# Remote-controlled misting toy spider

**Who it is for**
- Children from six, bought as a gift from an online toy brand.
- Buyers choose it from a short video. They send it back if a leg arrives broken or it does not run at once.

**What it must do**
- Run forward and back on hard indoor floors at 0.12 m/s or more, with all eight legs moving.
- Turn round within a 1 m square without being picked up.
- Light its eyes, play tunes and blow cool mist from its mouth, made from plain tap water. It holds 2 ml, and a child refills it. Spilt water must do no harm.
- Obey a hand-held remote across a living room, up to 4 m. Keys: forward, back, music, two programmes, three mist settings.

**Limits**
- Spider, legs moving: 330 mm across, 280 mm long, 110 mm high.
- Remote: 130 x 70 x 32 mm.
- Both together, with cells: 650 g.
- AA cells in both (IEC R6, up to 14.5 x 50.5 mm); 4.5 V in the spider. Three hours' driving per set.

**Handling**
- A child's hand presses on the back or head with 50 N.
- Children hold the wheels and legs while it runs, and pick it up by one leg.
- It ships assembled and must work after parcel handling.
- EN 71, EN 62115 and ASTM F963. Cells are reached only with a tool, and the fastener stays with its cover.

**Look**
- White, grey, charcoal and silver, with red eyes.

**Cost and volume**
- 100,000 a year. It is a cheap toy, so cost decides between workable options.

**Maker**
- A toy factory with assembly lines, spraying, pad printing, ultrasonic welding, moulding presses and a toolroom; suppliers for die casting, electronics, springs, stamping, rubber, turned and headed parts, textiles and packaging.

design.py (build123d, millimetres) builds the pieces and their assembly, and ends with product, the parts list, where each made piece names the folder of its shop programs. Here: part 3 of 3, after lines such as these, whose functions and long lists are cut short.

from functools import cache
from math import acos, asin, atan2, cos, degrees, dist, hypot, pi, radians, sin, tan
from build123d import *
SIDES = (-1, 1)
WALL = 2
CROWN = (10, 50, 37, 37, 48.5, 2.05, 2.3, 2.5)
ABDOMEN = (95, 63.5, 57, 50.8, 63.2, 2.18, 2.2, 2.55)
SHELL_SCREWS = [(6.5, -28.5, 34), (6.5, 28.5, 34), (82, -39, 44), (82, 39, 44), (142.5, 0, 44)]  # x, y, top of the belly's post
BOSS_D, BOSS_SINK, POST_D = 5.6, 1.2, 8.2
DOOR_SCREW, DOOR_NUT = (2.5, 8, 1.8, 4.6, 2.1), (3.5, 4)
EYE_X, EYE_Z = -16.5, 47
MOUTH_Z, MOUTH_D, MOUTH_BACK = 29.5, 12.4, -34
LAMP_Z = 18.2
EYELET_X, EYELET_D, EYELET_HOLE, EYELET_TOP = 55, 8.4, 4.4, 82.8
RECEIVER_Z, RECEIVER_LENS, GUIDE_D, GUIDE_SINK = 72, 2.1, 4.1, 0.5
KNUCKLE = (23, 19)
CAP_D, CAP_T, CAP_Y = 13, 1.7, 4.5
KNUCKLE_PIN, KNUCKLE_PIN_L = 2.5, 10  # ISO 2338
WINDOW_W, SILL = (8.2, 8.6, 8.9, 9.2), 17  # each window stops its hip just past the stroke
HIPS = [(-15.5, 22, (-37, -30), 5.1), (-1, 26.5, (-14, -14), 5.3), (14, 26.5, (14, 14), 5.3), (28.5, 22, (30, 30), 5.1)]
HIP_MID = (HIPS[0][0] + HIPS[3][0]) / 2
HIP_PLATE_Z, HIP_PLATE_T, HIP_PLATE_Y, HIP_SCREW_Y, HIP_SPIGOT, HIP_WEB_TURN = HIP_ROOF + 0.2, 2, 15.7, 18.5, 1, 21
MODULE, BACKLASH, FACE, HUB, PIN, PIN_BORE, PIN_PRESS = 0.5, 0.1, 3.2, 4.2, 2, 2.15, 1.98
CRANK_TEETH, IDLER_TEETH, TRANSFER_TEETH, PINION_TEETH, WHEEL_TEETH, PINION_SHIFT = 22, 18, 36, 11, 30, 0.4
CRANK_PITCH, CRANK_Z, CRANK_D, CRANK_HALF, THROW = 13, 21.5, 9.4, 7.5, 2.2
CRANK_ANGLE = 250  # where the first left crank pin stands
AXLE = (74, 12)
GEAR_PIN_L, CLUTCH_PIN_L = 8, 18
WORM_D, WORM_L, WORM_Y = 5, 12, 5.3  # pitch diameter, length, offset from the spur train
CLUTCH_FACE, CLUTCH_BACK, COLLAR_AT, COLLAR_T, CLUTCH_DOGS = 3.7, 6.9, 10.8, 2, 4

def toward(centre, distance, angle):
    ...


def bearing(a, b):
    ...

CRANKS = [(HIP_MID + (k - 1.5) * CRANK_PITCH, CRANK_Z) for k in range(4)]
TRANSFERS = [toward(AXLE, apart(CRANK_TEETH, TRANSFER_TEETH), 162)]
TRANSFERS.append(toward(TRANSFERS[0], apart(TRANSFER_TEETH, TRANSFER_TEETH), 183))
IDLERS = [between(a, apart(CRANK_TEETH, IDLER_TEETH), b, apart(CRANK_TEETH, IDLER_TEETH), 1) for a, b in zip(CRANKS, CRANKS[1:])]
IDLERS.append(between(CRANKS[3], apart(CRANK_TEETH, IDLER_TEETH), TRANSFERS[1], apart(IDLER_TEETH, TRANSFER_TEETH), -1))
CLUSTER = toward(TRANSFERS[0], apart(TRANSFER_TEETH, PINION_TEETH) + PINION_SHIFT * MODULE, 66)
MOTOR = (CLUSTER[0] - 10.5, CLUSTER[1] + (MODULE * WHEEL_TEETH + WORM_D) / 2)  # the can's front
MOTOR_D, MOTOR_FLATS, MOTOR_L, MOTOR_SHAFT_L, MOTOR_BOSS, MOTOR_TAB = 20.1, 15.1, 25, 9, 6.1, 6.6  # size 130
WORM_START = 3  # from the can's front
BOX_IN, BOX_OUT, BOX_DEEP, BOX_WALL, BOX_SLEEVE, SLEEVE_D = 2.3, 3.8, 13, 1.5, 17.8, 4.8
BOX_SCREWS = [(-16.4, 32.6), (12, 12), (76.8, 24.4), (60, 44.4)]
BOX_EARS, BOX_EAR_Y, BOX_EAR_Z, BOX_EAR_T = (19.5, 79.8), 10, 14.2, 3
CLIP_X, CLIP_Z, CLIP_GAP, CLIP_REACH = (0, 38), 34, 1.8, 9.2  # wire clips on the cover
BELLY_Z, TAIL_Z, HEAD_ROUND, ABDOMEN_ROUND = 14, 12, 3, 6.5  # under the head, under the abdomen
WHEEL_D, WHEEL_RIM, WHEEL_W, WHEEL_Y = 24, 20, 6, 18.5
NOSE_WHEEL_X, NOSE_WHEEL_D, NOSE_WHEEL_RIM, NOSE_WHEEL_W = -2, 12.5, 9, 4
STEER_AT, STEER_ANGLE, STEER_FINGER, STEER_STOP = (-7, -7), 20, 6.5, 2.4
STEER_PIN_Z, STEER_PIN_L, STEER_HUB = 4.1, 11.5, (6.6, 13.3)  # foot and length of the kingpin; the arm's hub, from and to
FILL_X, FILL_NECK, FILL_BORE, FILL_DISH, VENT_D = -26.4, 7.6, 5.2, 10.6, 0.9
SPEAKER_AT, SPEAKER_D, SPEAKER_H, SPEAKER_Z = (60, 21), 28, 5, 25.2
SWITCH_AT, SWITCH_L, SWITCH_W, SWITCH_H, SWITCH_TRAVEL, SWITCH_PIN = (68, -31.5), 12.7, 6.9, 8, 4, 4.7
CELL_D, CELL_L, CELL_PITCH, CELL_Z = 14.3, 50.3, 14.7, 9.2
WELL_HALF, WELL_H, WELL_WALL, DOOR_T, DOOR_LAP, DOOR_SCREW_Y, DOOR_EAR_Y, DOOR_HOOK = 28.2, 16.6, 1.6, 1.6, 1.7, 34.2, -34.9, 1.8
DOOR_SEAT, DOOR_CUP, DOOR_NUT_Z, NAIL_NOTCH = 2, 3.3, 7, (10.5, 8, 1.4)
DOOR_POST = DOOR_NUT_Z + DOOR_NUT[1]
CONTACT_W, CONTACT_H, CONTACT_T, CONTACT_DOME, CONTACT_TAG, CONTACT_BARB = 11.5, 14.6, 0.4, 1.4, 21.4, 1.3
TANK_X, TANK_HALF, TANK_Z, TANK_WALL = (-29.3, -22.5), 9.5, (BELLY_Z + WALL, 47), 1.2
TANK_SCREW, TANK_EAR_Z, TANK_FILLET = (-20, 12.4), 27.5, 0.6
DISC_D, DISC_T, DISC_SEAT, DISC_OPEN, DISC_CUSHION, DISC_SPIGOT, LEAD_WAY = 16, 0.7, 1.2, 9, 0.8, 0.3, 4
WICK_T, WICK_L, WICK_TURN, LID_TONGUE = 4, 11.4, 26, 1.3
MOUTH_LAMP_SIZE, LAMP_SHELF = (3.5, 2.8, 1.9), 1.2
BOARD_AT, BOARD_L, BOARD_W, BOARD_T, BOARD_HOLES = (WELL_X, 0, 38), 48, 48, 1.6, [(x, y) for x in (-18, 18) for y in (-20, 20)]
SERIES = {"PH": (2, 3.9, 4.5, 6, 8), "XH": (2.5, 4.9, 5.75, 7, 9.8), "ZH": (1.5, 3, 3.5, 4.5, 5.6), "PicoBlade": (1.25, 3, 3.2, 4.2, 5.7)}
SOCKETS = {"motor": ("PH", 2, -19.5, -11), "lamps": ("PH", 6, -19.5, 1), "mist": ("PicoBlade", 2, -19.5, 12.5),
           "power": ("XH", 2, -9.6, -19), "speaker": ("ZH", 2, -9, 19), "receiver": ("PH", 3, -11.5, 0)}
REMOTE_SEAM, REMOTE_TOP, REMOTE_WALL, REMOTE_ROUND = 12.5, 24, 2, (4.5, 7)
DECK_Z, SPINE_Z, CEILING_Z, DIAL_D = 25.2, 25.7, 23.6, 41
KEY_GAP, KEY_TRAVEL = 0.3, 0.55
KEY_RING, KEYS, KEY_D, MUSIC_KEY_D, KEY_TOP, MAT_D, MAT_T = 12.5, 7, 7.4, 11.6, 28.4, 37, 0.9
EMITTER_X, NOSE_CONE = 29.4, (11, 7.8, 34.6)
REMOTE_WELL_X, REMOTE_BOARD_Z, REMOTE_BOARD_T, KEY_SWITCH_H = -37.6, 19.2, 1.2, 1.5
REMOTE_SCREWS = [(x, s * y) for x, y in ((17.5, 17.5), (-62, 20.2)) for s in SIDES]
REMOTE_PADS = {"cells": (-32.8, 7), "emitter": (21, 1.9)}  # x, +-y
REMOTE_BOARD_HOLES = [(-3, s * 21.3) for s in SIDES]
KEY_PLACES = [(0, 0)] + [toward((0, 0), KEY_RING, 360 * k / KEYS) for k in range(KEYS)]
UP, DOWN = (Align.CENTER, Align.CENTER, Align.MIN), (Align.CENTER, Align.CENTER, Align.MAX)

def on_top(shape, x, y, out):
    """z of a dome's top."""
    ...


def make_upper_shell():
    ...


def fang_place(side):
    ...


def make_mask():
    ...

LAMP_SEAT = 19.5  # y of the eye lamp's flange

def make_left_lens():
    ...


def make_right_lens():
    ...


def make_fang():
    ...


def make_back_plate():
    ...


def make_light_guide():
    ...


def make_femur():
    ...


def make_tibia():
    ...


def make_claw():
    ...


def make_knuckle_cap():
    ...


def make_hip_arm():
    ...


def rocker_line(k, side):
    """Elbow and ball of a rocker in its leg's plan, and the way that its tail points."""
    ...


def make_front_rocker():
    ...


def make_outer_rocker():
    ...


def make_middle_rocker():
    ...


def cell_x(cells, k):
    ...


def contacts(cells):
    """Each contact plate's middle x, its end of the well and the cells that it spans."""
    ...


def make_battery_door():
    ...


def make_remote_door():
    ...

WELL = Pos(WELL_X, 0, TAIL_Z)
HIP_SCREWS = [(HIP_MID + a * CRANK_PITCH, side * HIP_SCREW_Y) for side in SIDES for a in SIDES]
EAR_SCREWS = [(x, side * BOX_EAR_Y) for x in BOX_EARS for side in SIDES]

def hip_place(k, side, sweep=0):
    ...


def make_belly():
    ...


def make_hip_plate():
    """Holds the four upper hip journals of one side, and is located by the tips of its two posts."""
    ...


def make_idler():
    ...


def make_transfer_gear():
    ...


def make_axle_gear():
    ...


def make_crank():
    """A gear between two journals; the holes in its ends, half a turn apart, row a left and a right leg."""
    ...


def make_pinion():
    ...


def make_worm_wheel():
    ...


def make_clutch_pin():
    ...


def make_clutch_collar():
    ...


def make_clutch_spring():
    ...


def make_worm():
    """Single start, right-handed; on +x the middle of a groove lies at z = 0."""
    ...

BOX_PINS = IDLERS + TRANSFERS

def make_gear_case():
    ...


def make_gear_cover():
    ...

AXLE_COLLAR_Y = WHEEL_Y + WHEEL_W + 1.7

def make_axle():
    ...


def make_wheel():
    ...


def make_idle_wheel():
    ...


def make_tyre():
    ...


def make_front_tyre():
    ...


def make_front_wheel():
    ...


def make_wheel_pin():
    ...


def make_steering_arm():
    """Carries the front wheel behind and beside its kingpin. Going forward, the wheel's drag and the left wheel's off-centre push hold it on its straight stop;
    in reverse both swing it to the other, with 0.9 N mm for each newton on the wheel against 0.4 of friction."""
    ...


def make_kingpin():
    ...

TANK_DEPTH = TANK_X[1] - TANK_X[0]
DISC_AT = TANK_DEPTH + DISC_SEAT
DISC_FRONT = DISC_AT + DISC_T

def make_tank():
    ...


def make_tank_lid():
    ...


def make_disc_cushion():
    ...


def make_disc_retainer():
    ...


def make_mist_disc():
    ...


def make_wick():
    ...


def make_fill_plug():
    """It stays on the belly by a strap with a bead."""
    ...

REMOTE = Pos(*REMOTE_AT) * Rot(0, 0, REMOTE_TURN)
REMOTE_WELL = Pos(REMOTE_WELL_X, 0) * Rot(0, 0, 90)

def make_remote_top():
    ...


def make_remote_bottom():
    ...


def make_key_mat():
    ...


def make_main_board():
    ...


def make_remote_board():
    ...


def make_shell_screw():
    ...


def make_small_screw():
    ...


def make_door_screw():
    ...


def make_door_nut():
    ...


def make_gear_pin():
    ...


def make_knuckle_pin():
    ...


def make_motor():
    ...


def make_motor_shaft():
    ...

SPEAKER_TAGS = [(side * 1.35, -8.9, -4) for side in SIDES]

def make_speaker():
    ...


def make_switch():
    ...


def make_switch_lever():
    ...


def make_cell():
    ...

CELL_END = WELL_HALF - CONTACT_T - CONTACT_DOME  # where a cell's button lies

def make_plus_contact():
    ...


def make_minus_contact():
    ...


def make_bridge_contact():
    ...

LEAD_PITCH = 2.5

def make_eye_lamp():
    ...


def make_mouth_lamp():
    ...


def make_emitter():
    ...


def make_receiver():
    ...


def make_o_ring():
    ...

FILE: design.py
def connector(name):
    """Width, length and height of a header, the width of its key slot, and its height with the plug."""
    series, pins, *_ = SOCKETS[name]
    pitch, ends, wide, high, top = SERIES[series]
    return wide, pitch * (pins - 1) + ends, high, pitch * (pins - 1.2), top


def socket(name):
    """An upright header, with the slot that keys its plug."""
    wide, long, high, key, _ = connector(name)
    with BuildPart() as header:
        Box(wide, long, high, align=UP)
        with Locations((0, 0, 1.2)):
            Box(wide - 1, long - 1, high, align=UP, mode=Mode.SUBTRACT)
            Box(wide, key, high, align=(Align.MIN, Align.CENTER, Align.MIN), mode=Mode.SUBTRACT)
    return header.part


def plug(name):
    wide, long, high, key, top = connector(name)
    with BuildPart() as housing:
        with Locations((0, 0, 1.2)):
            Box(wide - 0.97, long - 0.97, top - 1.2, align=UP)
            Box(wide / 2, key - 0.1, top - 1.2, align=(Align.MIN, Align.CENTER, Align.MIN))
        with Locations((0, 0, top)):
            Box(wide, long - 0.1, 0.6 * (top - high), align=DOWN)
    return housing.part


def make_socket_2():
    return socket("motor")


def make_socket_3():
    return socket("receiver")


def make_socket_6():
    return socket("lamps")


def make_power_socket():
    return socket("power")


def make_speaker_socket():
    return socket("speaker")


def make_mist_socket():
    return socket("mist")


def make_plug_2():
    return plug("motor")


def make_plug_3():
    return plug("receiver")


def make_plug_6():
    return plug("lamps")


def make_power_plug():
    return plug("power")


def make_speaker_plug():
    return plug("speaker")


def make_mist_plug():
    return plug("mist")

# The mechanism as it stands

def meshed(a, a_teeth, a_turn, b, b_teeth, near=0):
    """The turn of gear b, next to near, at which it meshes with gear a."""
    line, pitch = bearing(a, b), 360 / b_teeth
    turn = line + 180 + pitch / 2 - (a_turn - line) * a_teeth / b_teeth
    return turn + pitch * round((near - turn) / pitch)


CRANK_TURNS, IDLER_TURNS = [CRANK_ANGLE], []
for k in range(4):  # neighbouring cranks stand half a turn apart
    IDLER_TURNS.append(meshed(CRANKS[k], CRANK_TEETH, CRANK_TURNS[k], IDLERS[k], IDLER_TEETH))
    if k < 3:
        CRANK_TURNS.append(meshed(IDLERS[k], IDLER_TEETH, IDLER_TURNS[k], CRANKS[k + 1], CRANK_TEETH, CRANK_ANGLE + 180 * (k + 1)))
TRANSFER_TURNS = [meshed(IDLERS[3], IDLER_TEETH, IDLER_TURNS[3], TRANSFERS[1], TRANSFER_TEETH)]
TRANSFER_TURNS.insert(0, meshed(TRANSFERS[1], TRANSFER_TEETH, TRANSFER_TURNS[0], TRANSFERS[0], TRANSFER_TEETH))
AXLE_TURN = meshed(TRANSFERS[0], TRANSFER_TEETH, TRANSFER_TURNS[0], AXLE, CRANK_TEETH)
CLUTCH_TURN = meshed(TRANSFERS[0], TRANSFER_TEETH, TRANSFER_TURNS[0], CLUSTER, PINION_TEETH, 90)
WORM_TURN = (CLUTCH_TURN - 90) * WHEEL_TEETH - 360 * (CLUSTER[0] - MOTOR[0] - WORM_START) / (pi * MODULE)

LEGS = [(k, side) for side in SIDES for k in range(4)]
LEG_NAMES = [f"{'left' if side < 0 else 'right'} {k + 1}" for k, side in LEGS]


def flipped(k, side):
    """Whether this leg's rocker lies the other way up."""
    return side * HIPS[k][2][side > 0] > 0


def leg_angles(k, side, turn=0):
    """Sweep (rearward) and lift (upward) of a leg whose ball lies in its crank's hole."""
    x, _, angles, _ = HIPS[k]
    pin = toward(CRANKS[k], THROW, CRANK_TURNS[k] + turn + (180 if side > 0 else 0))
    u, v = rocker_line(k, side)[1]
    lever = dist(KNUCKLE, (u, CRANK_Z))
    slope = 180 - degrees(asin((pin[1] - KNUCKLE[1]) / lever))
    ball = toward(KNUCKLE, lever, slope)[0], -v if flipped(k, side) else v
    heading = -side * degrees(acos((pin[0] - x) / hypot(*ball))) - bearing((0, 0), ball)
    return (270 - angles[side > 0] - side * heading) % 360 - 180, slope - bearing(KNUCKLE, (u, CRANK_Z))


def stroke(k, side, which):
    """How far the crank moves a leg's sweep (0) or lift (1) each way from where it stands."""
    angles = [leg_angles(k, side, turn)[which] - leg_angles(k, side)[which] for turn in range(360)]
    return [round(min(angles) - 0.1, 1), round(max(angles) + 0.1, 1)]


HIP_PLACES = [hip_place(k, side, leg_angles(k, side)[0]) for k, side in LEGS]
LEG_PLACES = [hip * Pos(KNUCKLE[0], 0, KNUCKLE[1]) * Rot(0, -leg_angles(*leg)[1], 0) * Pos(-KNUCKLE[0], 0, -KNUCKLE[1]) for hip, leg in zip(HIP_PLACES, LEGS)]
ROCKER_PLACES = [place * Pos(0, 0, CRANK_Z) * Rot(180 * flipped(*leg), 0, 0) for place, leg in zip(LEG_PLACES, LEGS)]
ROCKER_LEGS = {"Front rocker": [0], "Middle rocker": [1, 2, 5, 6], "Outer rocker": [3, 4, 7]}

BOX = Plane.XZ.location
MOTOR_PLACE = Plane((MOTOR[0], -WORM_Y, MOTOR[1]), x_dir=(0, 0, -1), z_dir=(1, 0, 0)).location
MIST = Plane((TANK_X[1], 0, MOUTH_Z), x_dir=(0, -1, 0), z_dir=(-1, 0, 0)).location
SPEAKER_PLACE = Pos(*SPEAKER_AT, SPEAKER_Z) * Rot(180, 0, 90)
SWITCH_PLACE = Pos(*SWITCH_AT, TAIL_Z + WALL + SWITCH_H) * Rot(180, 0, 0)
EYE_LAMPS = [Pos(EYE_X, side * (LAMP_SEAT - 1), EYE_Z) * Rot(-side * 90, 0, 0) for side in SIDES]
MOUTH_LAMP = MIST * Pos(0, LAMP_Z - MOUTH_Z, TANK_DEPTH + LAMP_SHELF)
RECEIVER_PLACE = Pos(EYELET_X, 0, RECEIVER_Z)
EMITTER_PLACE = REMOTE * Plane((EMITTER_X, 0, REMOTE_SEAM), x_dir=(0, 1, 0), z_dir=(1, 0, 0)).location
SOCKET_PLACES = {name: Pos(*BOARD_AT) * Pos(x, y, BOARD_T) for name, (*_, x, y) in SOCKETS.items()}
WELLS = [(WELL, 3), (REMOTE * REMOTE_WELL, 2)]


def gear_place(centre, turn=0, z=0):
    return BOX * Pos(*centre, z) * Rot(0, 0, turn)


def on_axle(y, side=1):
    return Pos(AXLE[0], side * y, AXLE[1]) * Rot(-side * 90, 0, 0)


def contact_place(well, x, end, span):
    return well * Pos(x, end * WELL_HALF, CELL_Z) * Rot(end * 90, 0, 180 if end < 0 and span == 1 else 0)


def cell_place(well, cells, k):
    way = -1 if k % 2 else 1
    return well * Pos(cell_x(cells, k), way * (CELL_END - CELL_L), CELL_Z) * Rot(-way * 90, 0, 0)


def at(place, *point):
    """A point of a placed piece."""
    return [round(c, 3) for c in (place * Pos(*point)).position]


def way(place, *direction):
    """A direction of a placed piece."""
    return [round(c, 4) for c in (place * Pos(*direction)).position - place.position]


def copies(name, *numbers):
    return [f"{name}-{n}" for n in numbers or [1]]


def put(names, direction=None, travel=20):
    return {"put": names, "from": list(direction), "travel": travel} if direction else {"put": names}


def lead(colour, *points, d=0.8):
    """A stranded wire through the points; it leaves the first and meets the last in a straight line."""
    points = [Vector(p) for p in points]
    runs = [(b - a).normalized() for a, b in zip(points, points[1:])]
    ways = [(u + v).normalized() for u, v in zip(runs[:1] + runs, runs + runs[-1:])]
    return {"d": d, "finish": f"{colour} plastic", "through": [["frame", [round(c, 2) for c in p], [round(c, 3) for c in w]] for p, w in zip(points, ways)]}


def pole(name, pin):
    """The last stretch of a wire, which bends down into its plug."""
    series, pins, *_ = SOCKETS[name]
    pitch, *_, top = SERIES[series]
    return [at(SOCKET_PLACES[name], x, (pin - (pins + 1) / 2) * pitch, top + z) for x, z in ((-5, 6), (-1, 3.5), (0, 0))]


def loom(place):
    """One of the wires that run side by side through the clips on the gear cover, and up to the board."""
    y, z = BOX_OUT + 0.6 + 0.9 * (place // 2), CLIP_Z + (place % 2 - 0.5) * 0.85
    return [(CLIP_X[0] - 6, y, z + 0.7), (CLIP_X[0] - 3, y, z), (CLIP_X[0] + 3, y, z), (CLIP_X[1] - 3, y, z), (CLIP_X[1] + 3, y, z), (62, y + 0.5, z + 3), (76, y + 0.5, z + 14)]


def wiring():
    tag = lambda well, cells, k, up=0: at(contact_place(well, *contacts(cells)[k]), 0, CONTACT_TAG - CELL_Z + up, CONTACT_T / 2)
    switch = lambda k, up=0: at(SWITCH_PLACE, k * SWITCH_PIN, 0, -3.2 - up)
    wires = [
        lead("red", tag(WELL, 3, 0), tag(WELL, 3, 0, 2), (90, 27, 40), (83, 16, 38), (83, -14, 38), (70, -29, 36), switch(0, 4), switch(0), d=1.1),
        lead("red", switch(1), switch(1, 6), (82, -27, 47), *pole("power", 1), d=1.1),
        lead("black", tag(WELL, 3, -1), tag(WELL, 3, -1, 8), (118, -22, 52), at(Pos(pole("power", 2)[-1]), 2, 0, 5), pole("power", 2)[-1], d=1.1),
    ]
    for n, (side, colour) in enumerate(zip(SIDES, ("red", "black"))):
        tab = [at(MOTOR_PLACE, side * MOTOR_TAB, y, -MOTOR_L - z) for y, z in ((0, 3), (-1.5, 6.5), (-8, 6.5))]
        wires.append(lead(colour, *tab, (32, -17, 41 - side), (60, -17.5, 43 - side), (78, -14, 49 - side), *pole("motor", 2 - n), d=1.1))
        for m, (lamp, way_in) in enumerate(zip(EYE_LAMPS, (-6, 8.5))):
            legs = [at(lamp, side * LEAD_PITCH / 2, 0, z) for z in (-4, -6)]
            slack = [(x, 5 + 2 * m + 0.9 * n, z) for x, z in ((-8, 58), (10, 64), (20, 58), (10, 51), (-5, 46), (-10, 39.5))]  # lets the top lift 50
            wires.append(lead(colour, *legs, (EYE_X + 2 + side * LEAD_PITCH / 2, way_in, EYE_Z + 5), *slack, *loom(4 + 2 * m + n), *pole("lamps", 2 * m + n + 1)))
        down = lambda y: [(-19, y, 47), (-11, y, 39.5)]
        past_tank = [(x, side * y, z) for x, y, z in ((-31.6, MOUTH_LAMP_SIZE[0] / 2, LAMP_Z), (-31.5, 3.4, 18.8), (-30.9, 8, 22.6), (-30.9, 10, 29.5), (-30.6, 8.2, 36.6), (-30.2, 3.6, 43), (-29.7, 2.4, 47.8), (-25, 2.4, 50.4))]
        wires.append(lead("blue", *past_tank, *down(6.2 + side * 0.45), *loom(2 + n), *pole("lamps", 5 + n)))
        over_tank = [(x, side * 0.8, z) for x, z in ((TANK_X[1] - DISC_FRONT - 0.2, MOUTH_Z + 6), (TANK_X[1] - DISC_FRONT - 0.5, MOUTH_Z + 9), (-30.9, 43), (-29.6, 47.8), (-25, 50.4))]
        wires.append(lead(colour, *over_tank, *down(4.4 + side * 0.45), *loom(n), *pole("mist", n + 1), d=0.6))
        wires.append(lead("yellow", at(SPEAKER_PLACE, *SPEAKER_TAGS[n]), at(SPEAKER_PLACE * Pos(0, 0, -5), *SPEAKER_TAGS[n]), (82, 20 - side, 47), *pole("speaker", 2 - n)))
        x, y = REMOTE_PADS["cells"]
        cells = [at(REMOTE, *p) for p in ((x - 28, side * 7.6, 21.9), (x - 4, side * y, 21.6), (x, side * y, REMOTE_BOARD_Z + REMOTE_BOARD_T))]
        wires.append(lead(colour, tag(*WELLS[1], -n), *cells))
        x, y = REMOTE_PADS["emitter"]
        wires.append(lead(colour, *[at(EMITTER_PLACE, side * LEAD_PITCH / 2, 0, z) for z in (-4, -5)], at(REMOTE, x, side * y, 16), at(REMOTE, x, side * y, REMOTE_BOARD_Z)))
    for n, colour in enumerate(("white", "black", "red")):
        loop = [(x, (n - 1) * LEAD_PITCH, z) for x, z in ((92, 72), (114, 69), (119, 62), (111, 57), (103, 54))]  # lets the top lift 50 for unplugging
        wires.append(lead(colour, *[at(RECEIVER_PLACE, x, (n - 1) * LEAD_PITCH, -2.5) for x in (7.5, 13)], *loop, pole("receiver", n + 1)[-1]))
    return wires


if __name__ == "__main__":
    hip_arm, femur, tibia, claw, knuckle_cap, fang, hip_plate = make_hip_arm(), make_femur(), make_tibia(), make_claw(), make_knuckle_cap(), make_fang(), make_hip_plate()
    middle_rocker, outer_rocker, crank, idler, transfer_gear = make_middle_rocker(), make_outer_rocker(), make_crank(), make_idler(), make_transfer_gear()
    knuckle_pin, collar, door_screw, door_nut = make_knuckle_pin(), make_clutch_collar(), make_door_screw(), make_door_nut()
    rear_tyre, gear_pin, screw, shell_screw, cell, eye_lamp = make_tyre(), make_gear_pin(), make_small_screw(), make_shell_screw(), make_cell(), make_eye_lamp()
    plus_contact, minus_contact, bridge_contact = make_plus_contact(), make_minus_contact(), make_bridge_contact()
    from_below = Rot(180, 0, 0)

    assembly = Compound(children=[
        Location() * make_belly(),  # Belly-1
        Location() * make_upper_shell(),  # Upper shell-1
        Location() * make_mask(),  # Mask-1
        Location() * make_left_lens(),  # Left lens-1
        Location() * make_right_lens(),  # Right lens-1
        Location() * make_back_plate(),  # Back plate-1
        *[fang_place(side) * fang for side in SIDES],  # Fang
        *[Pos(x, y, z - BOSS_SINK - 1.6) * from_below * shell_screw for x, y, z in SHELL_SCREWS],  # Shell screw
        *[place * hip_arm for place in HIP_PLACES],  # Hip arm
        *[place * femur for place in LEG_PLACES],  # Femur
        *[place * tibia for place in LEG_PLACES],  # Tibia
        *[place * claw for place in LEG_PLACES],  # Claw
        *[place * Pos(KNUCKLE[0], side * CAP_Y, KNUCKLE[1]) * Rot(-side * 90, 0, 0) * knuckle_cap for place in LEG_PLACES for side in SIDES],  # Knuckle cap
        *[place * Pos(KNUCKLE[0], KNUCKLE_PIN_L / 2, KNUCKLE[1]) * Rot(90, 0, 0) * knuckle_pin for place in LEG_PLACES],  # Knuckle pin
        ROCKER_PLACES[0] * make_front_rocker(),  # Front rocker-1
        *[ROCKER_PLACES[n] * middle_rocker for n in ROCKER_LEGS["Middle rocker"]],  # Middle rocker
        *[ROCKER_PLACES[n] * outer_rocker for n in ROCKER_LEGS["Outer rocker"]],  # Outer rocker
        *[Pos(HIP_MID, 0, HIP_PLATE_Z) * Rot(0, 0, 90 - side * 90) * hip_plate for side in SIDES],  # Hip plate
        *[Pos(x, y, HIP_PLATE_Z + HIP_PLATE_T + HIP_SPIGOT) * screw for x, y in HIP_SCREWS],  # Hip screw
        BOX * make_gear_case(),  # Gear case-1
        BOX * make_gear_cover(),  # Gear cover-1
        *[gear_place(centre, 0, -BOX_OUT) * from_below * screw for centre in BOX_SCREWS],  # Case screw
        *[Pos(x, y, BOX_EAR_Z + BOX_EAR_T) * screw for x, y in EAR_SCREWS],  # Gearbox screw
        *[gear_place(centre, 0, -GEAR_PIN_L / 2) * gear_pin for centre in BOX_PINS],  # Gear pin
        *[gear_place(centre, turn) * crank for centre, turn in zip(CRANKS, CRANK_TURNS)],  # Crank
        *[gear_place(centre, turn) * idler for centre, turn in zip(IDLERS, IDLER_TURNS)],  # Idler
        *[gear_place(centre, turn) * transfer_gear for centre, turn in zip(TRANSFERS, TRANSFER_TURNS)],  # Transfer gear
        gear_place(CLUSTER, 0, -BOX_OUT) * make_clutch_pin(),  # Clutch pin-1
        gear_place(CLUSTER, CLUTCH_TURN) * make_pinion(),  # Pinion-1
        gear_place(CLUSTER, CLUTCH_TURN) * make_worm_wheel(),  # Worm wheel-1
        gear_place(CLUSTER, 0, CLUTCH_BACK) * make_clutch_spring(),  # Clutch spring-1
        gear_place(CLUSTER, 0, COLLAR_AT) * collar,  # Clutch collar-1
        MOTOR_PLACE * make_motor(),  # Motor-1
        MOTOR_PLACE * make_motor_shaft(),  # Motor shaft-1
        MOTOR_PLACE * Pos(0, 0, WORM_START) * Rot(0, 0, WORM_TURN) * make_worm(),  # Worm-1
        on_axle(0) * make_axle(),  # Axle-1
        gear_place(AXLE, AXLE_TURN) * make_axle_gear(),  # Axle gear-1
        on_axle(WHEEL_Y, -1) * make_wheel(),  # Wheel-1
        on_axle(WHEEL_Y) * make_idle_wheel(),  # Idle wheel-1
        on_axle(AXLE_COLLAR_Y) * collar,  # Axle collar-1
        *[on_axle(WHEEL_Y + 1, side) * rear_tyre for side in SIDES],  # Tyre
        Pos(*STEER_AT) * make_steering_arm(),  # Steering arm-1
        Pos(*STEER_AT, STEER_PIN_Z) * make_kingpin(),  # Kingpin-1
        gear_place((NOSE_WHEEL_X, NOSE_WHEEL_D / 2)) * make_front_wheel(),  # Front wheel-1
        gear_place((NOSE_WHEEL_X, NOSE_WHEEL_D / 2), 0, 0.3 - NOSE_WHEEL_W / 2) * make_front_tyre(),  # Front tyre-1
        Pos(NOSE_WHEEL_X, NOSE_WHEEL_W / 2 + 0.2, NOSE_WHEEL_D / 2) * Rot(-90, 0, 0) * make_wheel_pin(),  # Wheel pin-1
        MIST * make_tank(),  # Tank-1
        MIST * make_tank_lid(),  # Tank lid-1
        MIST * Rot(0, 0, WICK_TURN) * Pos(WICK_T / 2, 0) * Rot(0, -90, 0) * make_wick(),  # Wick-1
        MIST * Pos(0, 0, TANK_DEPTH + DISC_SEAT / 2) * make_o_ring(),  # Disc seal-1
        MIST * Pos(0, 0, DISC_AT) * make_mist_disc(),  # Mist disc-1
        MIST * Pos(0, 0, DISC_FRONT - 0.1) * make_disc_cushion(),  # Disc cushion-1
        MIST * Pos(0, 0, DISC_FRONT + DISC_CUSHION) * make_disc_retainer(),  # Disc retainer-1
        Pos(FILL_X, 0, BELLY_Z) * make_fill_plug(),  # Fill plug-1
        *[Pos(TANK_SCREW[0], side * TANK_SCREW[1], TANK_EAR_Z + 1.5) * screw for side in SIDES],  # Tank screw
        *[place * eye_lamp for place in EYE_LAMPS],  # Eye lamp
        MOUTH_LAMP * make_mouth_lamp(),  # Mouth lamp-1
        RECEIVER_PLACE * make_light_guide(),  # Light guide-1
        RECEIVER_PLACE * make_receiver(),  # Receiver-1
        SPEAKER_PLACE * make_speaker(),  # Speaker-1
        SWITCH_PLACE * make_switch(),  # Switch-1
        SWITCH_PLACE * make_switch_lever(),  # Switch lever-1
        Pos(*BOARD_AT) * make_main_board(),  # Main board-1
        *[Pos(*BOARD_AT) * Pos(x, y, BOARD_T) * screw for x, y in BOARD_HOLES],  # Board screw
        SOCKET_PLACES["motor"] * make_socket_2(),  # Socket-1
        SOCKET_PLACES["motor"] * make_plug_2(),  # Plug-1
        SOCKET_PLACES["power"] * make_power_socket(),  # Power socket-1
        SOCKET_PLACES["power"] * make_power_plug(),  # Power plug-1
        SOCKET_PLACES["speaker"] * make_speaker_socket(),  # Speaker socket-1
        SOCKET_PLACES["speaker"] * make_speaker_plug(),  # Speaker plug-1
        SOCKET_PLACES["mist"] * make_mist_socket(),  # Mist socket-1
        SOCKET_PLACES["mist"] * make_mist_plug(),  # Mist plug-1
        SOCKET_PLACES["lamps"] * make_socket_6(),  # Lamp socket-1
        SOCKET_PLACES["lamps"] * make_plug_6(),  # Lamp plug-1
        SOCKET_PLACES["receiver"] * make_socket_3(),  # Receiver socket-1
        SOCKET_PLACES["receiver"] * make_plug_3(),  # Receiver plug-1
        *[contact_place(well, *contacts(cells)[0]) * plus_contact for well, cells in WELLS],  # Plus contact
        *[contact_place(well, *contacts(cells)[-1]) * minus_contact for well, cells in WELLS],  # Minus contact
        *[contact_place(well, *bridge) * bridge_contact for well, cells in WELLS for bridge in contacts(cells)[1:-1]],  # Bridge contact
        *[cell_place(well, cells, k) * cell for well, cells in WELLS for k in range(cells)],  # Cell
        WELL * make_battery_door(),  # Battery door-1
        *[well * Pos(0, DOOR_SCREW_Y, DOOR_SEAT) * from_below * door_screw for well, _ in WELLS],  # Door screw
        *[well * Pos(0, DOOR_SCREW_Y, DOOR_POST) * door_nut for well, _ in WELLS],  # Door nut
        REMOTE * make_remote_bottom(),  # Remote bottom-1
        REMOTE * make_remote_top(),  # Remote top-1
        REMOTE * REMOTE_WELL * make_remote_door(),  # Remote door-1
        REMOTE * make_key_mat(),  # Key mat-1
        REMOTE * Pos(0, 0, REMOTE_BOARD_Z) * make_remote_board(),  # Remote board-1
        EMITTER_PLACE * make_emitter(),  # Emitter-1
        *[REMOTE * Pos(x, y, REMOTE_BOARD_Z + REMOTE_BOARD_T) * screw for x, y in REMOTE_BOARD_HOLES],  # Remote board screw
        *[REMOTE * Pos(x, y, REMOTE_SEAM - BOSS_SINK - 1.6) * from_below * screw for x, y in REMOTE_SCREWS],  # Remote screw
    ])

    WHITE, GREY, CHARCOAL, NATURAL = "#eceded plastic", "#747b85 plastic", "#1e2127 plastic", "#efe9d2 plastic"
    MADE = [
        ("ABS", WHITE, ["Belly", "Upper shell", "Fang", "Battery door", "Remote top", "Remote bottom", "Remote door", "Wheel", "Idle wheel"]),
        ("ABS", GREY, ["Mask", "Back plate"]),
        ("ABS", CHARCOAL, ["Femur", "Claw", "Knuckle cap", "Front wheel", "Disc retainer"]),
        ("PC", CHARCOAL, ["Front rocker", "Middle rocker", "Outer rocker"]),
        ("acetal (POM)", CHARCOAL, ["Hip arm"]),
        ("ABS", "#c4c6cc paint", ["Tibia"]),
        ("ABS", NATURAL, ["Gear case", "Gear cover", "Hip plate", "Tank", "Tank lid"]),
        ("PC", "clear #7a0d10 plastic", ["Left lens", "Right lens"]),
        ("PC", "clear #1a1418 plastic", ["Light guide"]),
        ("acetal (POM)", NATURAL, ["Crank", "Idler", "Transfer gear", "Axle gear", "Pinion", "Worm wheel", "Clutch collar", "Axle collar", "Steering arm"]),
        ("rubber", "black rubber", ["Tyre", "Front tyre"]),
        ("silicone", "#f1efe4 rubber", ["Fill plug", "Disc cushion", "Key mat"]),
        ("felt", "white felt", ["Wick"]),
        ("cold-heading steel C10C", "nickel", ["Axle", "Wheel pin", "Clutch pin", "Kingpin"]),
        ("spring steel", "steel", ["Clutch spring"]),
        ("FR4", "green plastic", ["Main board", "Remote board"]),
    ]
    MOTOR_NAME, SWITCH_NAME = "small brushed DC motor 130, 6 V, 12500 rpm", "slide switch SPDT 12.7 x 6.9, 2 A"
    BOUGHT = {  # name: what is ordered, finish, material, grams
        "Motor": (MOTOR_NAME, "zinc steel", "steel", 16.6),
        "Motor shaft": (MOTOR_NAME, "steel", "steel", 0.27),
        "Worm": ("worm, module 0.5, one start, 6 x 12, for a 2 mm shaft", NATURAL, "acetal (POM)", 0.3),
        "Mist disc": ("piezo mesh atomiser disc 16 mm, 110 kHz, 1.5 W", "stainless steel", "stainless steel 304", 0.6),
        "Mouth lamp": ("LED 3528 on leads, red and blue back to back, 20 mA", "clear", "acrylic", 0.1),
        "Emitter": ("LED 5 mm, 940 nm, 250 mA pulsed", "clear", "acrylic", 0.3),
        "Receiver": ("infrared receiver module VS1838B, 38 kHz, 2.7 to 5.5 V", "black plastic", "plastic", 0.4),
        "Speaker": ("speaker 28 mm, 8 ohm, 0.5 W", "zinc steel", "steel", 5.5),
        "Switch": (SWITCH_NAME, "zinc steel", "steel", 1.3),
        "Switch lever": (SWITCH_NAME, "black plastic", "plastic", 0.1),
        "Socket": ("JST PH header B2B-PH-K, 2 A", "white plastic", "PA6", 0.15),
        "Plug": ("JST PH plug PHR-2, 2 A", "white plastic", "PA6", 0.1),
        "Power socket": ("JST XH header B2B-XH-A, 3 A", "white plastic", "PA6", 0.25),
        "Power plug": ("JST XH plug XHP-2, 3 A", "white plastic", "PA6", 0.2),
        "Speaker socket": ("JST ZH header B2B-ZR, 1 A", "white plastic", "PA6", 0.07),
        "Speaker plug": ("JST ZH plug ZHR-2, 1 A", "white plastic", "PA6", 0.05),
        "Mist socket": ("Molex PicoBlade header 53047-0210, 1 A, 125 V", "white plastic", "PA6", 0.06),
        "Mist plug": ("Molex PicoBlade plug 51021-0200, 1 A, 125 V", "white plastic", "PA6", 0.04),
        "Lamp socket": ("JST PH header B6B-PH-K, 2 A", "white plastic", "PA6", 0.4),
        "Lamp plug": ("JST PH plug PHR-6, 2 A", "white plastic", "PA6", 0.3),
        "Receiver socket": ("JST PH header B3B-PH-K, 2 A", "white plastic", "PA6", 0.2),
        "Receiver plug": ("JST PH plug PHR-3, 2 A", "white plastic", "PA6", 0.15),
        "Door screw": ("captive pan head screw M2.5 x 8, cross recess, waisted to 1.8", "zinc steel", "steel", 0.4),
        "Plus contact": ("AA battery contact plate, button, solder tag", "nickel", "spring steel", 0.6),
        "Minus contact": ("AA battery contact plate, conical spring, solder tag", "nickel", "spring steel", 0.8),
        "Bridge contact": ("AA battery contact plate, double, button and conical spring", "nickel", "spring steel", 1.4),
    }
    STANDARD = {
        "TAPPING 2.6x8": ["Shell screw"],
        "TAPPING 2.3x8": ["Hip screw", "Case screw", "Gearbox screw", "Tank screw", "Board screw", "Remote board screw", "Remote screw"],
        "ISO2338 2x8": ["Gear pin"], "ISO2338 2.5x10": ["Knuckle pin"], "INSERT M2.5x4": ["Door nut"], "ORING 12x1.5": ["Disc seal"], "LED 3": ["Eye lamp"], "CELL AA": ["Cell"],
    }
    pieces = {name: {"folder": name.lower().replace(" ", "_"), "material": material, "finish": finish} for material, finish, names in MADE for name in names}
    pieces |= {name: dict(zip(("bought", "finish", "material", "grams"), row)) for name, row in BOUGHT.items()}
    pieces |= {name: {"bought": size} for size, names in STANDARD.items() for name in names}
    pieces["Cell"]["grams"] = 23
    pieces["Axle collar"]["folder"] = "clutch_collar"
    pieces["Door screw"]["threads"] = [{"male": True, "d": DOOR_SCREW[0], "pitch": 0.45, "from": [0, 0, -DOOR_SCREW[3]], "to": [0, 0, -DOOR_SCREW[1]]}]
    for name in ("Plus contact", "Minus contact", "Bridge contact"):
        pieces[name]["flexible"] = True

    X, Y, Z, BACK, LEFT, BELOW = (1, 0, 0), (0, 1, 0), (0, 0, 1), (-1, 0, 0), (0, -1, 0), (0, 0, -1)
    FOUR = (1, 2, 3, 4)

    # Motor, worm, clutch and spur train: every shaft lies across the body, and turns forward about -y
    bodies = {"frame": ["Belly-1"], "rotor": ["Motor shaft-1", "Worm-1"]}
    shafts = [("axle", AXLE, ["Axle-1", "Axle gear-1", "Wheel-1", "Tyre-1", "Axle collar-1"]), ("idle wheel", AXLE, ["Idle wheel-1", "Tyre-2"]),
              ("clutch", CLUSTER, ["Clutch pin-1", "Pinion-1", "Worm wheel-1", "Clutch spring-1", "Clutch collar-1"])]
    for piece, centres in (("Transfer gear", TRANSFERS), ("Idler", IDLERS), ("Crank", CRANKS)):
        shafts += [(f"{piece.lower()} {n}", centre, copies(piece, n)) for n, centre in enumerate(centres, 1)]
    bodies |= {name: members for name, _, members in shafts}
    joints = [{"name": name, "type": "hinge", "on": "frame", "moves": name, "at": [x, 0, z], "axis": LEFT} for name, (x, z), _ in shafts]
    joints[1]["at"][1] = WHEEL_Y + WHEEL_W / 2
    joints.append({"name": "rotor", "type": "hinge", "on": "frame", "moves": "rotor", "at": at(MOTOR_PLACE, 0, 0, 0), "axis": X})
    train = [("clutch", "Pinion-1", PINION_TEETH)] + [(f"transfer gear {n}", f"Transfer gear-{n}", TRANSFER_TEETH) for n in (1, 2)]
    train += [gear for n in FOUR[::-1] for gear in ((f"idler {n}", f"Idler-{n}", IDLER_TEETH), (f"crank {n}", f"Crank-{n}", CRANK_TEETH))]
    meshes = [*zip(train, train[1:]), (train[1], ("axle", "Axle gear-1", CRANK_TEETH))]
    couples = [{"follows": "clutch", "drive": "rotor", "ratio": 1 / WHEEL_TEETH, "between": ["Worm wheel-1", "Worm-1"]}]
    couples += [{"follows": b[0], "drive": a[0], "ratio": -a[2] / b[2], "between": [b[1], a[1]]} for a, b in meshes]
    RATIO = WHEEL_TEETH * CRANK_TEETH / PINION_TEETH

    # Legs: the hip arm sweeps, the leg lifts on it, and the rocker's ball slides in its crank's hole
    rockers = {n: f"{name}-{i}" for name, legs in ROCKER_LEGS.items() for i, n in enumerate(legs, 1)}
    loops, leg_joins, leg_steps = [], [], []
    for n, (name, (k, side), hip, place) in enumerate(zip(LEG_NAMES, LEGS, HIP_PLACES, LEG_PLACES), 1):
        arm, thigh, shin, tip, pin, lever, caps = f"Hip arm-{n}", f"Femur-{n}", f"Tibia-{n}", f"Claw-{n}", f"Knuckle pin-{n}", rockers[n - 1], copies("Knuckle cap", 2 * n - 1, 2 * n)
        bodies |= {f"{name} hip": [arm], f"{name} leg": [thigh, shin, tip, pin, lever, *caps]}
        joints.append({"name": f"{name} sweep", "type": "hinge", "on": "frame", "moves": f"{name} hip", "at": at(hip, 0, 0, HIP_PLATE_Z), "axis": [0, 0, -side], "range": stroke(k, side, 0)})
        joints.append({"name": f"{name} lift", "type": "hinge", "on": f"{name} hip", "moves": f"{name} leg", "at": at(hip, KNUCKLE[0], 0, KNUCKLE[1]), "axis": way(hip, *LEFT), "range": stroke(k, side, 1)})
        loops.append({"between": [f"crank {k + 1}", f"{name} leg"], "type": "slot", "at": at(ROCKER_PLACES[n - 1], *rocker_line(k, side)[1]), "axis": Z, "along": Y})  # a ball in a round hole
        leg_joins += [[shin, thigh, "glue"], [tip, shin, "glue"], [lever, thigh, "press"], *[[cap, thigh, "glue"] for cap in caps]]
        leg_steps.append({"group": f"{name} leg", "steps": [
            put([thigh]), put([arm], way(place, *BACK), 15), put([lever], way(place, *BACK), 40), put([pin], way(place, *Y), 12),
            put(caps[:1], way(place, *LEFT), 6), put(caps[1:], way(place, *Y), 6), put([shin], way(place, *X), 20), put([tip], way(place, *X), 15)]})
        tilt = {"at": [*at(ROCKER_PLACES[n - 1], *rocker_line(k, side)[1])[:2], SILL], "axis": X, "angle": side * 8.5}  # the ball goes in first, then the hip drops into its socket
        clear, rise = {"left 1": (2, 0.8), "left 4": (11, 0.9), "right 2": (5, 0.4)}.get(name, (3, 0.2))  # past a post, the motor's pocket, a wire clip
        leg_steps.append({"put": [f"@{name} leg"], "turn": tilt, "path": [[0, side * (3.1 if k in (0, 3) else 2.5), 0], way(hip, clear, 0, rise), [0, 0, 60]]})

    bodies |= {"steering": ["Steering arm-1", "Kingpin-1", "Wheel pin-1"], "front wheel": ["Front wheel-1", "Front tyre-1"], "switch": ["Switch lever-1"]}
    joints += [
        {"name": "steering", "type": "hinge", "on": "frame", "moves": "steering", "at": [*STEER_AT, NOSE_WHEEL_D / 2], "axis": Z, "range": [0, STEER_ANGLE], "holds_by": "load"},
        {"name": "front wheel", "type": "hinge", "on": "steering", "moves": "front wheel", "at": [NOSE_WHEEL_X, 0, NOSE_WHEEL_D / 2], "axis": LEFT},
        {"name": "switch", "type": "slide", "on": "frame", "moves": "switch", "at": [*SWITCH_AT, TAIL_Z], "axis": X, "range": [0, SWITCH_TRAVEL], "holds_by": ["Switch-1", "Switch lever-1"]},
    ]
    sockets = ["Socket-1", "Power socket-1", "Speaker socket-1", "Mist socket-1", "Lamp socket-1", "Receiver socket-1"]
    plugs = ["Plug-1", "Power plug-1", "Speaker plug-1", "Mist plug-1", "Lamp plug-1", "Receiver plug-1"]

    def door_step(name, well):
        """The door is hooked in at a slant and swung shut."""
        return {"put": [name], "turn": {"at": at(well, 0, DOOR_EAR_Y - 0.2, WALL), "axis": way(well, *X), "angle": -12}, "path": [way(well, 0, 2.4, -0.5), [0, 0, -15]]}

    KEY_NAMES = ["music key", "mist 2 key", "mist 1 key", "program 1 key", "forward key", "back key", "program 2 key", "mist 3 key"]

    def key_limb(name, x, y):
        r = (KEY_D if x or y else MUSIC_KEY_D) / 2 + 0.05
        return {"name": name, "of": "Key mat-1", "box": [[x - r, y - r, REMOTE_BOARD_Z + REMOTE_BOARD_T], [x + r, y + r, KEY_TOP + 0.1]],
                "at": at(REMOTE, x - r, y, CEILING_Z), "axis": way(REMOTE, *Y), "range": [0, round(degrees(KEY_TRAVEL / r), 1)]}

    product = {
        "name": "Remote-controlled misting toy spider",
        "yearly": 100000,
        "pieces": pieces,
        "bodies": bodies,

        "joins": leg_joins + [
            ["Mask-1", "Upper shell-1", "glue"], ["Back plate-1", "Upper shell-1", "glue"], ["Left lens-1", "Mask-1", "glue"], ["Right lens-1", "Mask-1", "glue"],
            ["Eye lamp-1", "Left lens-1", "glue"], ["Eye lamp-2", "Right lens-1", "glue"], ["Mouth lamp-1", "Tank-1", "glue"], ["Receiver-1", "Upper shell-1", "glue"],
            ["Fang-1", "Belly-1", "glue"], ["Fang-2", "Belly-1", "glue"], ["Speaker-1", "Belly-1", "glue"], ["Switch-1", "Belly-1", "glue"], ["Light guide-1", "Upper shell-1", "glue"],
            ["Tank lid-1", "Tank-1", "glue"],  # solvent-cemented all round, and tested for leaks
            ["Tank-1", "Belly-1", "glue"],  # a bead of sealant round the filler neck keeps spilt water outside
            ["Fill plug-1", "Belly-1", "snap"], ["Kingpin-1", "Steering arm-1", "press"],
            ["Door nut-1", "Belly-1", "press"], ["Door nut-2", "Remote bottom-1", "press"],  # pressed in hot
            ["Disc retainer-1", "Tank-1", "glue"], ["Fill plug-1", "Tank-1", "press"], ["Front tyre-1", "Front wheel-1", "press"],
            ["Worm-1", "Motor shaft-1", "press"], ["Pinion-1", "Clutch pin-1", "press"], ["Clutch collar-1", "Clutch pin-1", "press"], ["Wheel pin-1", "Steering arm-1", "press"],
            ["Axle gear-1", "Axle-1", "press"], ["Wheel-1", "Axle-1", "press"], ["Axle collar-1", "Axle-1", "press"], ["Tyre-1", "Wheel-1", "press"], ["Tyre-2", "Idle wheel-1", "press"],
            *[[header, "Main board-1", "solder"] for header in sockets],
            *[[housing, header, "press"] for housing, header in zip(plugs, sockets)],  # they hold by their friction lock, and pull out by hand
        ],
        "joints": joints,
        "stops": [{"joint": "steering", "at": end, "between": ["Steering arm-1", "Belly-1"]} for end in (0, STEER_ANGLE)],
        "loops": loops,
        "couples": couples,
        "rolls": {"along": BACK, "wheels": [["axle", "Tyre-1"], ["idle wheel", "Tyre-2"], ["front wheel", "Front tyre-1"]], "driven_by": "axle"},
        # One motor at 4.5 V drives all; 60 to 1, at 35% efficiency, gives the left wheel and the cranks 125 rpm and 14 mN m: 0.16 m/s and 1.2 N
        "drives": [{"joint": "rotor", "by": ["Motor-1", "Motor shaft-1"], "rated": 0.0007, "peak": 0.0027, "speed": 45000}],
        "tools": [{"on": "Tank-1", "at": [MOUTH_BACK, 0, MOUTH_Z], "payload_kg": 0.002}],
        "springs": [{"copy": "Clutch spring-1", "from": ["clutch", at(BOX, *CLUSTER, CLUTCH_BACK)], "to": ["clutch", at(BOX, *CLUSTER, COLLAR_AT)]}],
        # Spider: 3 AA cells, 4.5 V, through the slide switch to the main board with its 1.1 A resettable fuse and polarity guard, whose plugs feed
        #   the motor (H-bridge, 0.25 A running, 0.75 A stalled), the mist disc (MOSFET and tapped step-up coil, 110 kHz, 0.4 A, 57 V peak to peak; a shunt tells when it runs dry), the speaker (transistor and resistor, 0.15 A),
        #   both eyes and the mouth lamp (controller pins, 15 mA each) and the infrared receiver (1 mA, controller input). The switch cuts them all.
        # Remote: 2 AA cells, 3 V, to its board with its 0.2 A resettable fuse and polarity guard, whose transistor pulses the emitter with 0.2 A.
        "cables": wiring(),
        "limbs": [key_limb(name, *place) for name, place in zip(KEY_NAMES, KEY_PLACES)],
        "order": [
            {"group": "clutch", "steps": [put(["Clutch pin-1"]), put(["Pinion-1"], Y), put(["Worm wheel-1"], LEFT), put(["Clutch spring-1"], LEFT), put(["Clutch collar-1"], LEFT)]},
            {"group": "motor", "steps": [put(["Motor-1", "Motor shaft-1"]), put(["Worm-1"], X)]},
            {"group": "axle", "steps": [put(["Axle-1"]), put(["Axle gear-1"], Y, 30)]},
            {"group": "gearbox", "steps": [
                put(["Gear case-1"]), put(copies("Gear pin", *FOUR, 5, 6), Y), put(["@clutch"], Y), put(["@motor"], Y), put(["Transfer gear-1"], Y), put(["Transfer gear-2"], Y), put(["@axle"], Y, 40),
                put(copies("Crank", *FOUR), Y), put(copies("Idler", *FOUR), Y), put(["Gear cover-1"], Y, 30), put(copies("Case screw", *FOUR), Y),
                put(["Wheel-1"], LEFT), put(["Idle wheel-1"], Y), put(["Axle collar-1"], Y), put(["Tyre-1"], LEFT), put(["Tyre-2"], Y)]},
            {"group": "steering", "steps": [put(["Steering arm-1"]), put(["Kingpin-1"], Z), put(["Front wheel-1"], Y), put(["Front tyre-1"], Y), put(["Wheel pin-1"], Y)]},
            {"group": "mist unit", "steps": [put(["Tank-1"]), put(["Wick-1"], X), put(["Tank lid-1"], X), put(["Disc seal-1"], BACK), put(["Mist disc-1"], BACK),
                put(["Disc cushion-1"], BACK), put(["Disc retainer-1"], BACK), put(["Mouth lamp-1"], BACK)]},
            {"group": "board", "steps": [put(["Main board-1"]), put(sockets, Z)]},
            {"group": "face", "steps": [put(["Mask-1"]), put(["Left lens-1"], Y, 12), put(["Right lens-1"], LEFT, 12), put(["Eye lamp-1"], Y, 8), put(["Eye lamp-2"], LEFT, 8)]},
            {"group": "top", "steps": [put(["Upper shell-1"]), put(["Back plate-1"], Z), put(["Light guide-1"], BELOW, 60), put(["Receiver-1"], BELOW, 50), put(["@face"], BACK, 45)]},
            put(["Belly-1"]), put(["Plus contact-1", "Minus contact-1", *copies("Bridge contact", 1, 2)], BELOW, 25), put(["Door nut-1"], Z), put(["Switch-1", "Switch lever-1"], Z), put(["@steering"], Z, 30),
            put(["@gearbox"], Z, 45), put(copies("Gearbox screw", *FOUR), Z, 40), put(["Speaker-1"], Z), *leg_steps, put(copies("Hip plate", 1, 2), Z), put(copies("Hip screw", *FOUR), Z),
            put(["@mist unit"], Z, 35), put(copies("Tank screw", 1, 2), Z, 25), put(["Fill plug-1"], BELOW), put(copies("Fang", 1, 2), Z),
            put(["@board"], Z), put(copies("Board screw", *FOUR), Z), put(plugs, Z), put(["@top"], Z, 60), put(copies("Shell screw", *FOUR, 5), BELOW, 40),
            put(copies("Cell", 1, 2, 3), BELOW), door_step("Battery door-1", WELL), put(["Door screw-1"], BELOW),
            {"group": "remote", "steps": [
                put(["Remote bottom-1"]), put(["Plus contact-2", "Minus contact-2", "Bridge contact-3"], BELOW, 25), put(["Door nut-2"], Z), put(["Emitter-1"], Z), put(["Remote board-1"], Z), put(copies("Remote board screw", 1, 2), Z),
                put(["Key mat-1"], Z), put(["Remote top-1"], Z), put(copies("Remote screw", *FOUR), BELOW), put(copies("Cell", 4, 5), BELOW), door_step("Remote door-1", WELLS[1][0]), put(["Door screw-2"], BELOW)]},
            put(["@remote"], Z, 30),
        ],
        "beside": ["Remote bottom-1"],
        "show": [
            {"move": {"switch": SWITCH_TRAVEL}, "seconds": 0.4},
            {"light": True, "seconds": 0.4},
            {"move": {"forward key": 8}, "seconds": 0.2},
            {"move": {"rotor": 3 * 360 * RATIO}, "seconds": 2.6, "steady": True},
            {"move": {"forward key": 0, "back key": 8, "steering": STEER_ANGLE}, "seconds": 0.3},
            {"move": {"rotor": 360 * RATIO}, "seconds": 1.8, "steady": True},
            {"move": {"back key": 0, "steering": 0}, "seconds": 0.3},
        ],
        "spec": {
            "size": [240, None, 95], "volts": 4.5,
            "grams": 555,
            "loads": [{"on": "Upper shell-1", "newtons": 50, "way": BELOW, "at": [x, 0, round(on_top(shape, x, 0, 0))]} for shape, x in ((ABDOMEN, AXLE[0]), (CROWN, CROWN[0]))],  # a child's hand on its back, and on its head
        },
    }
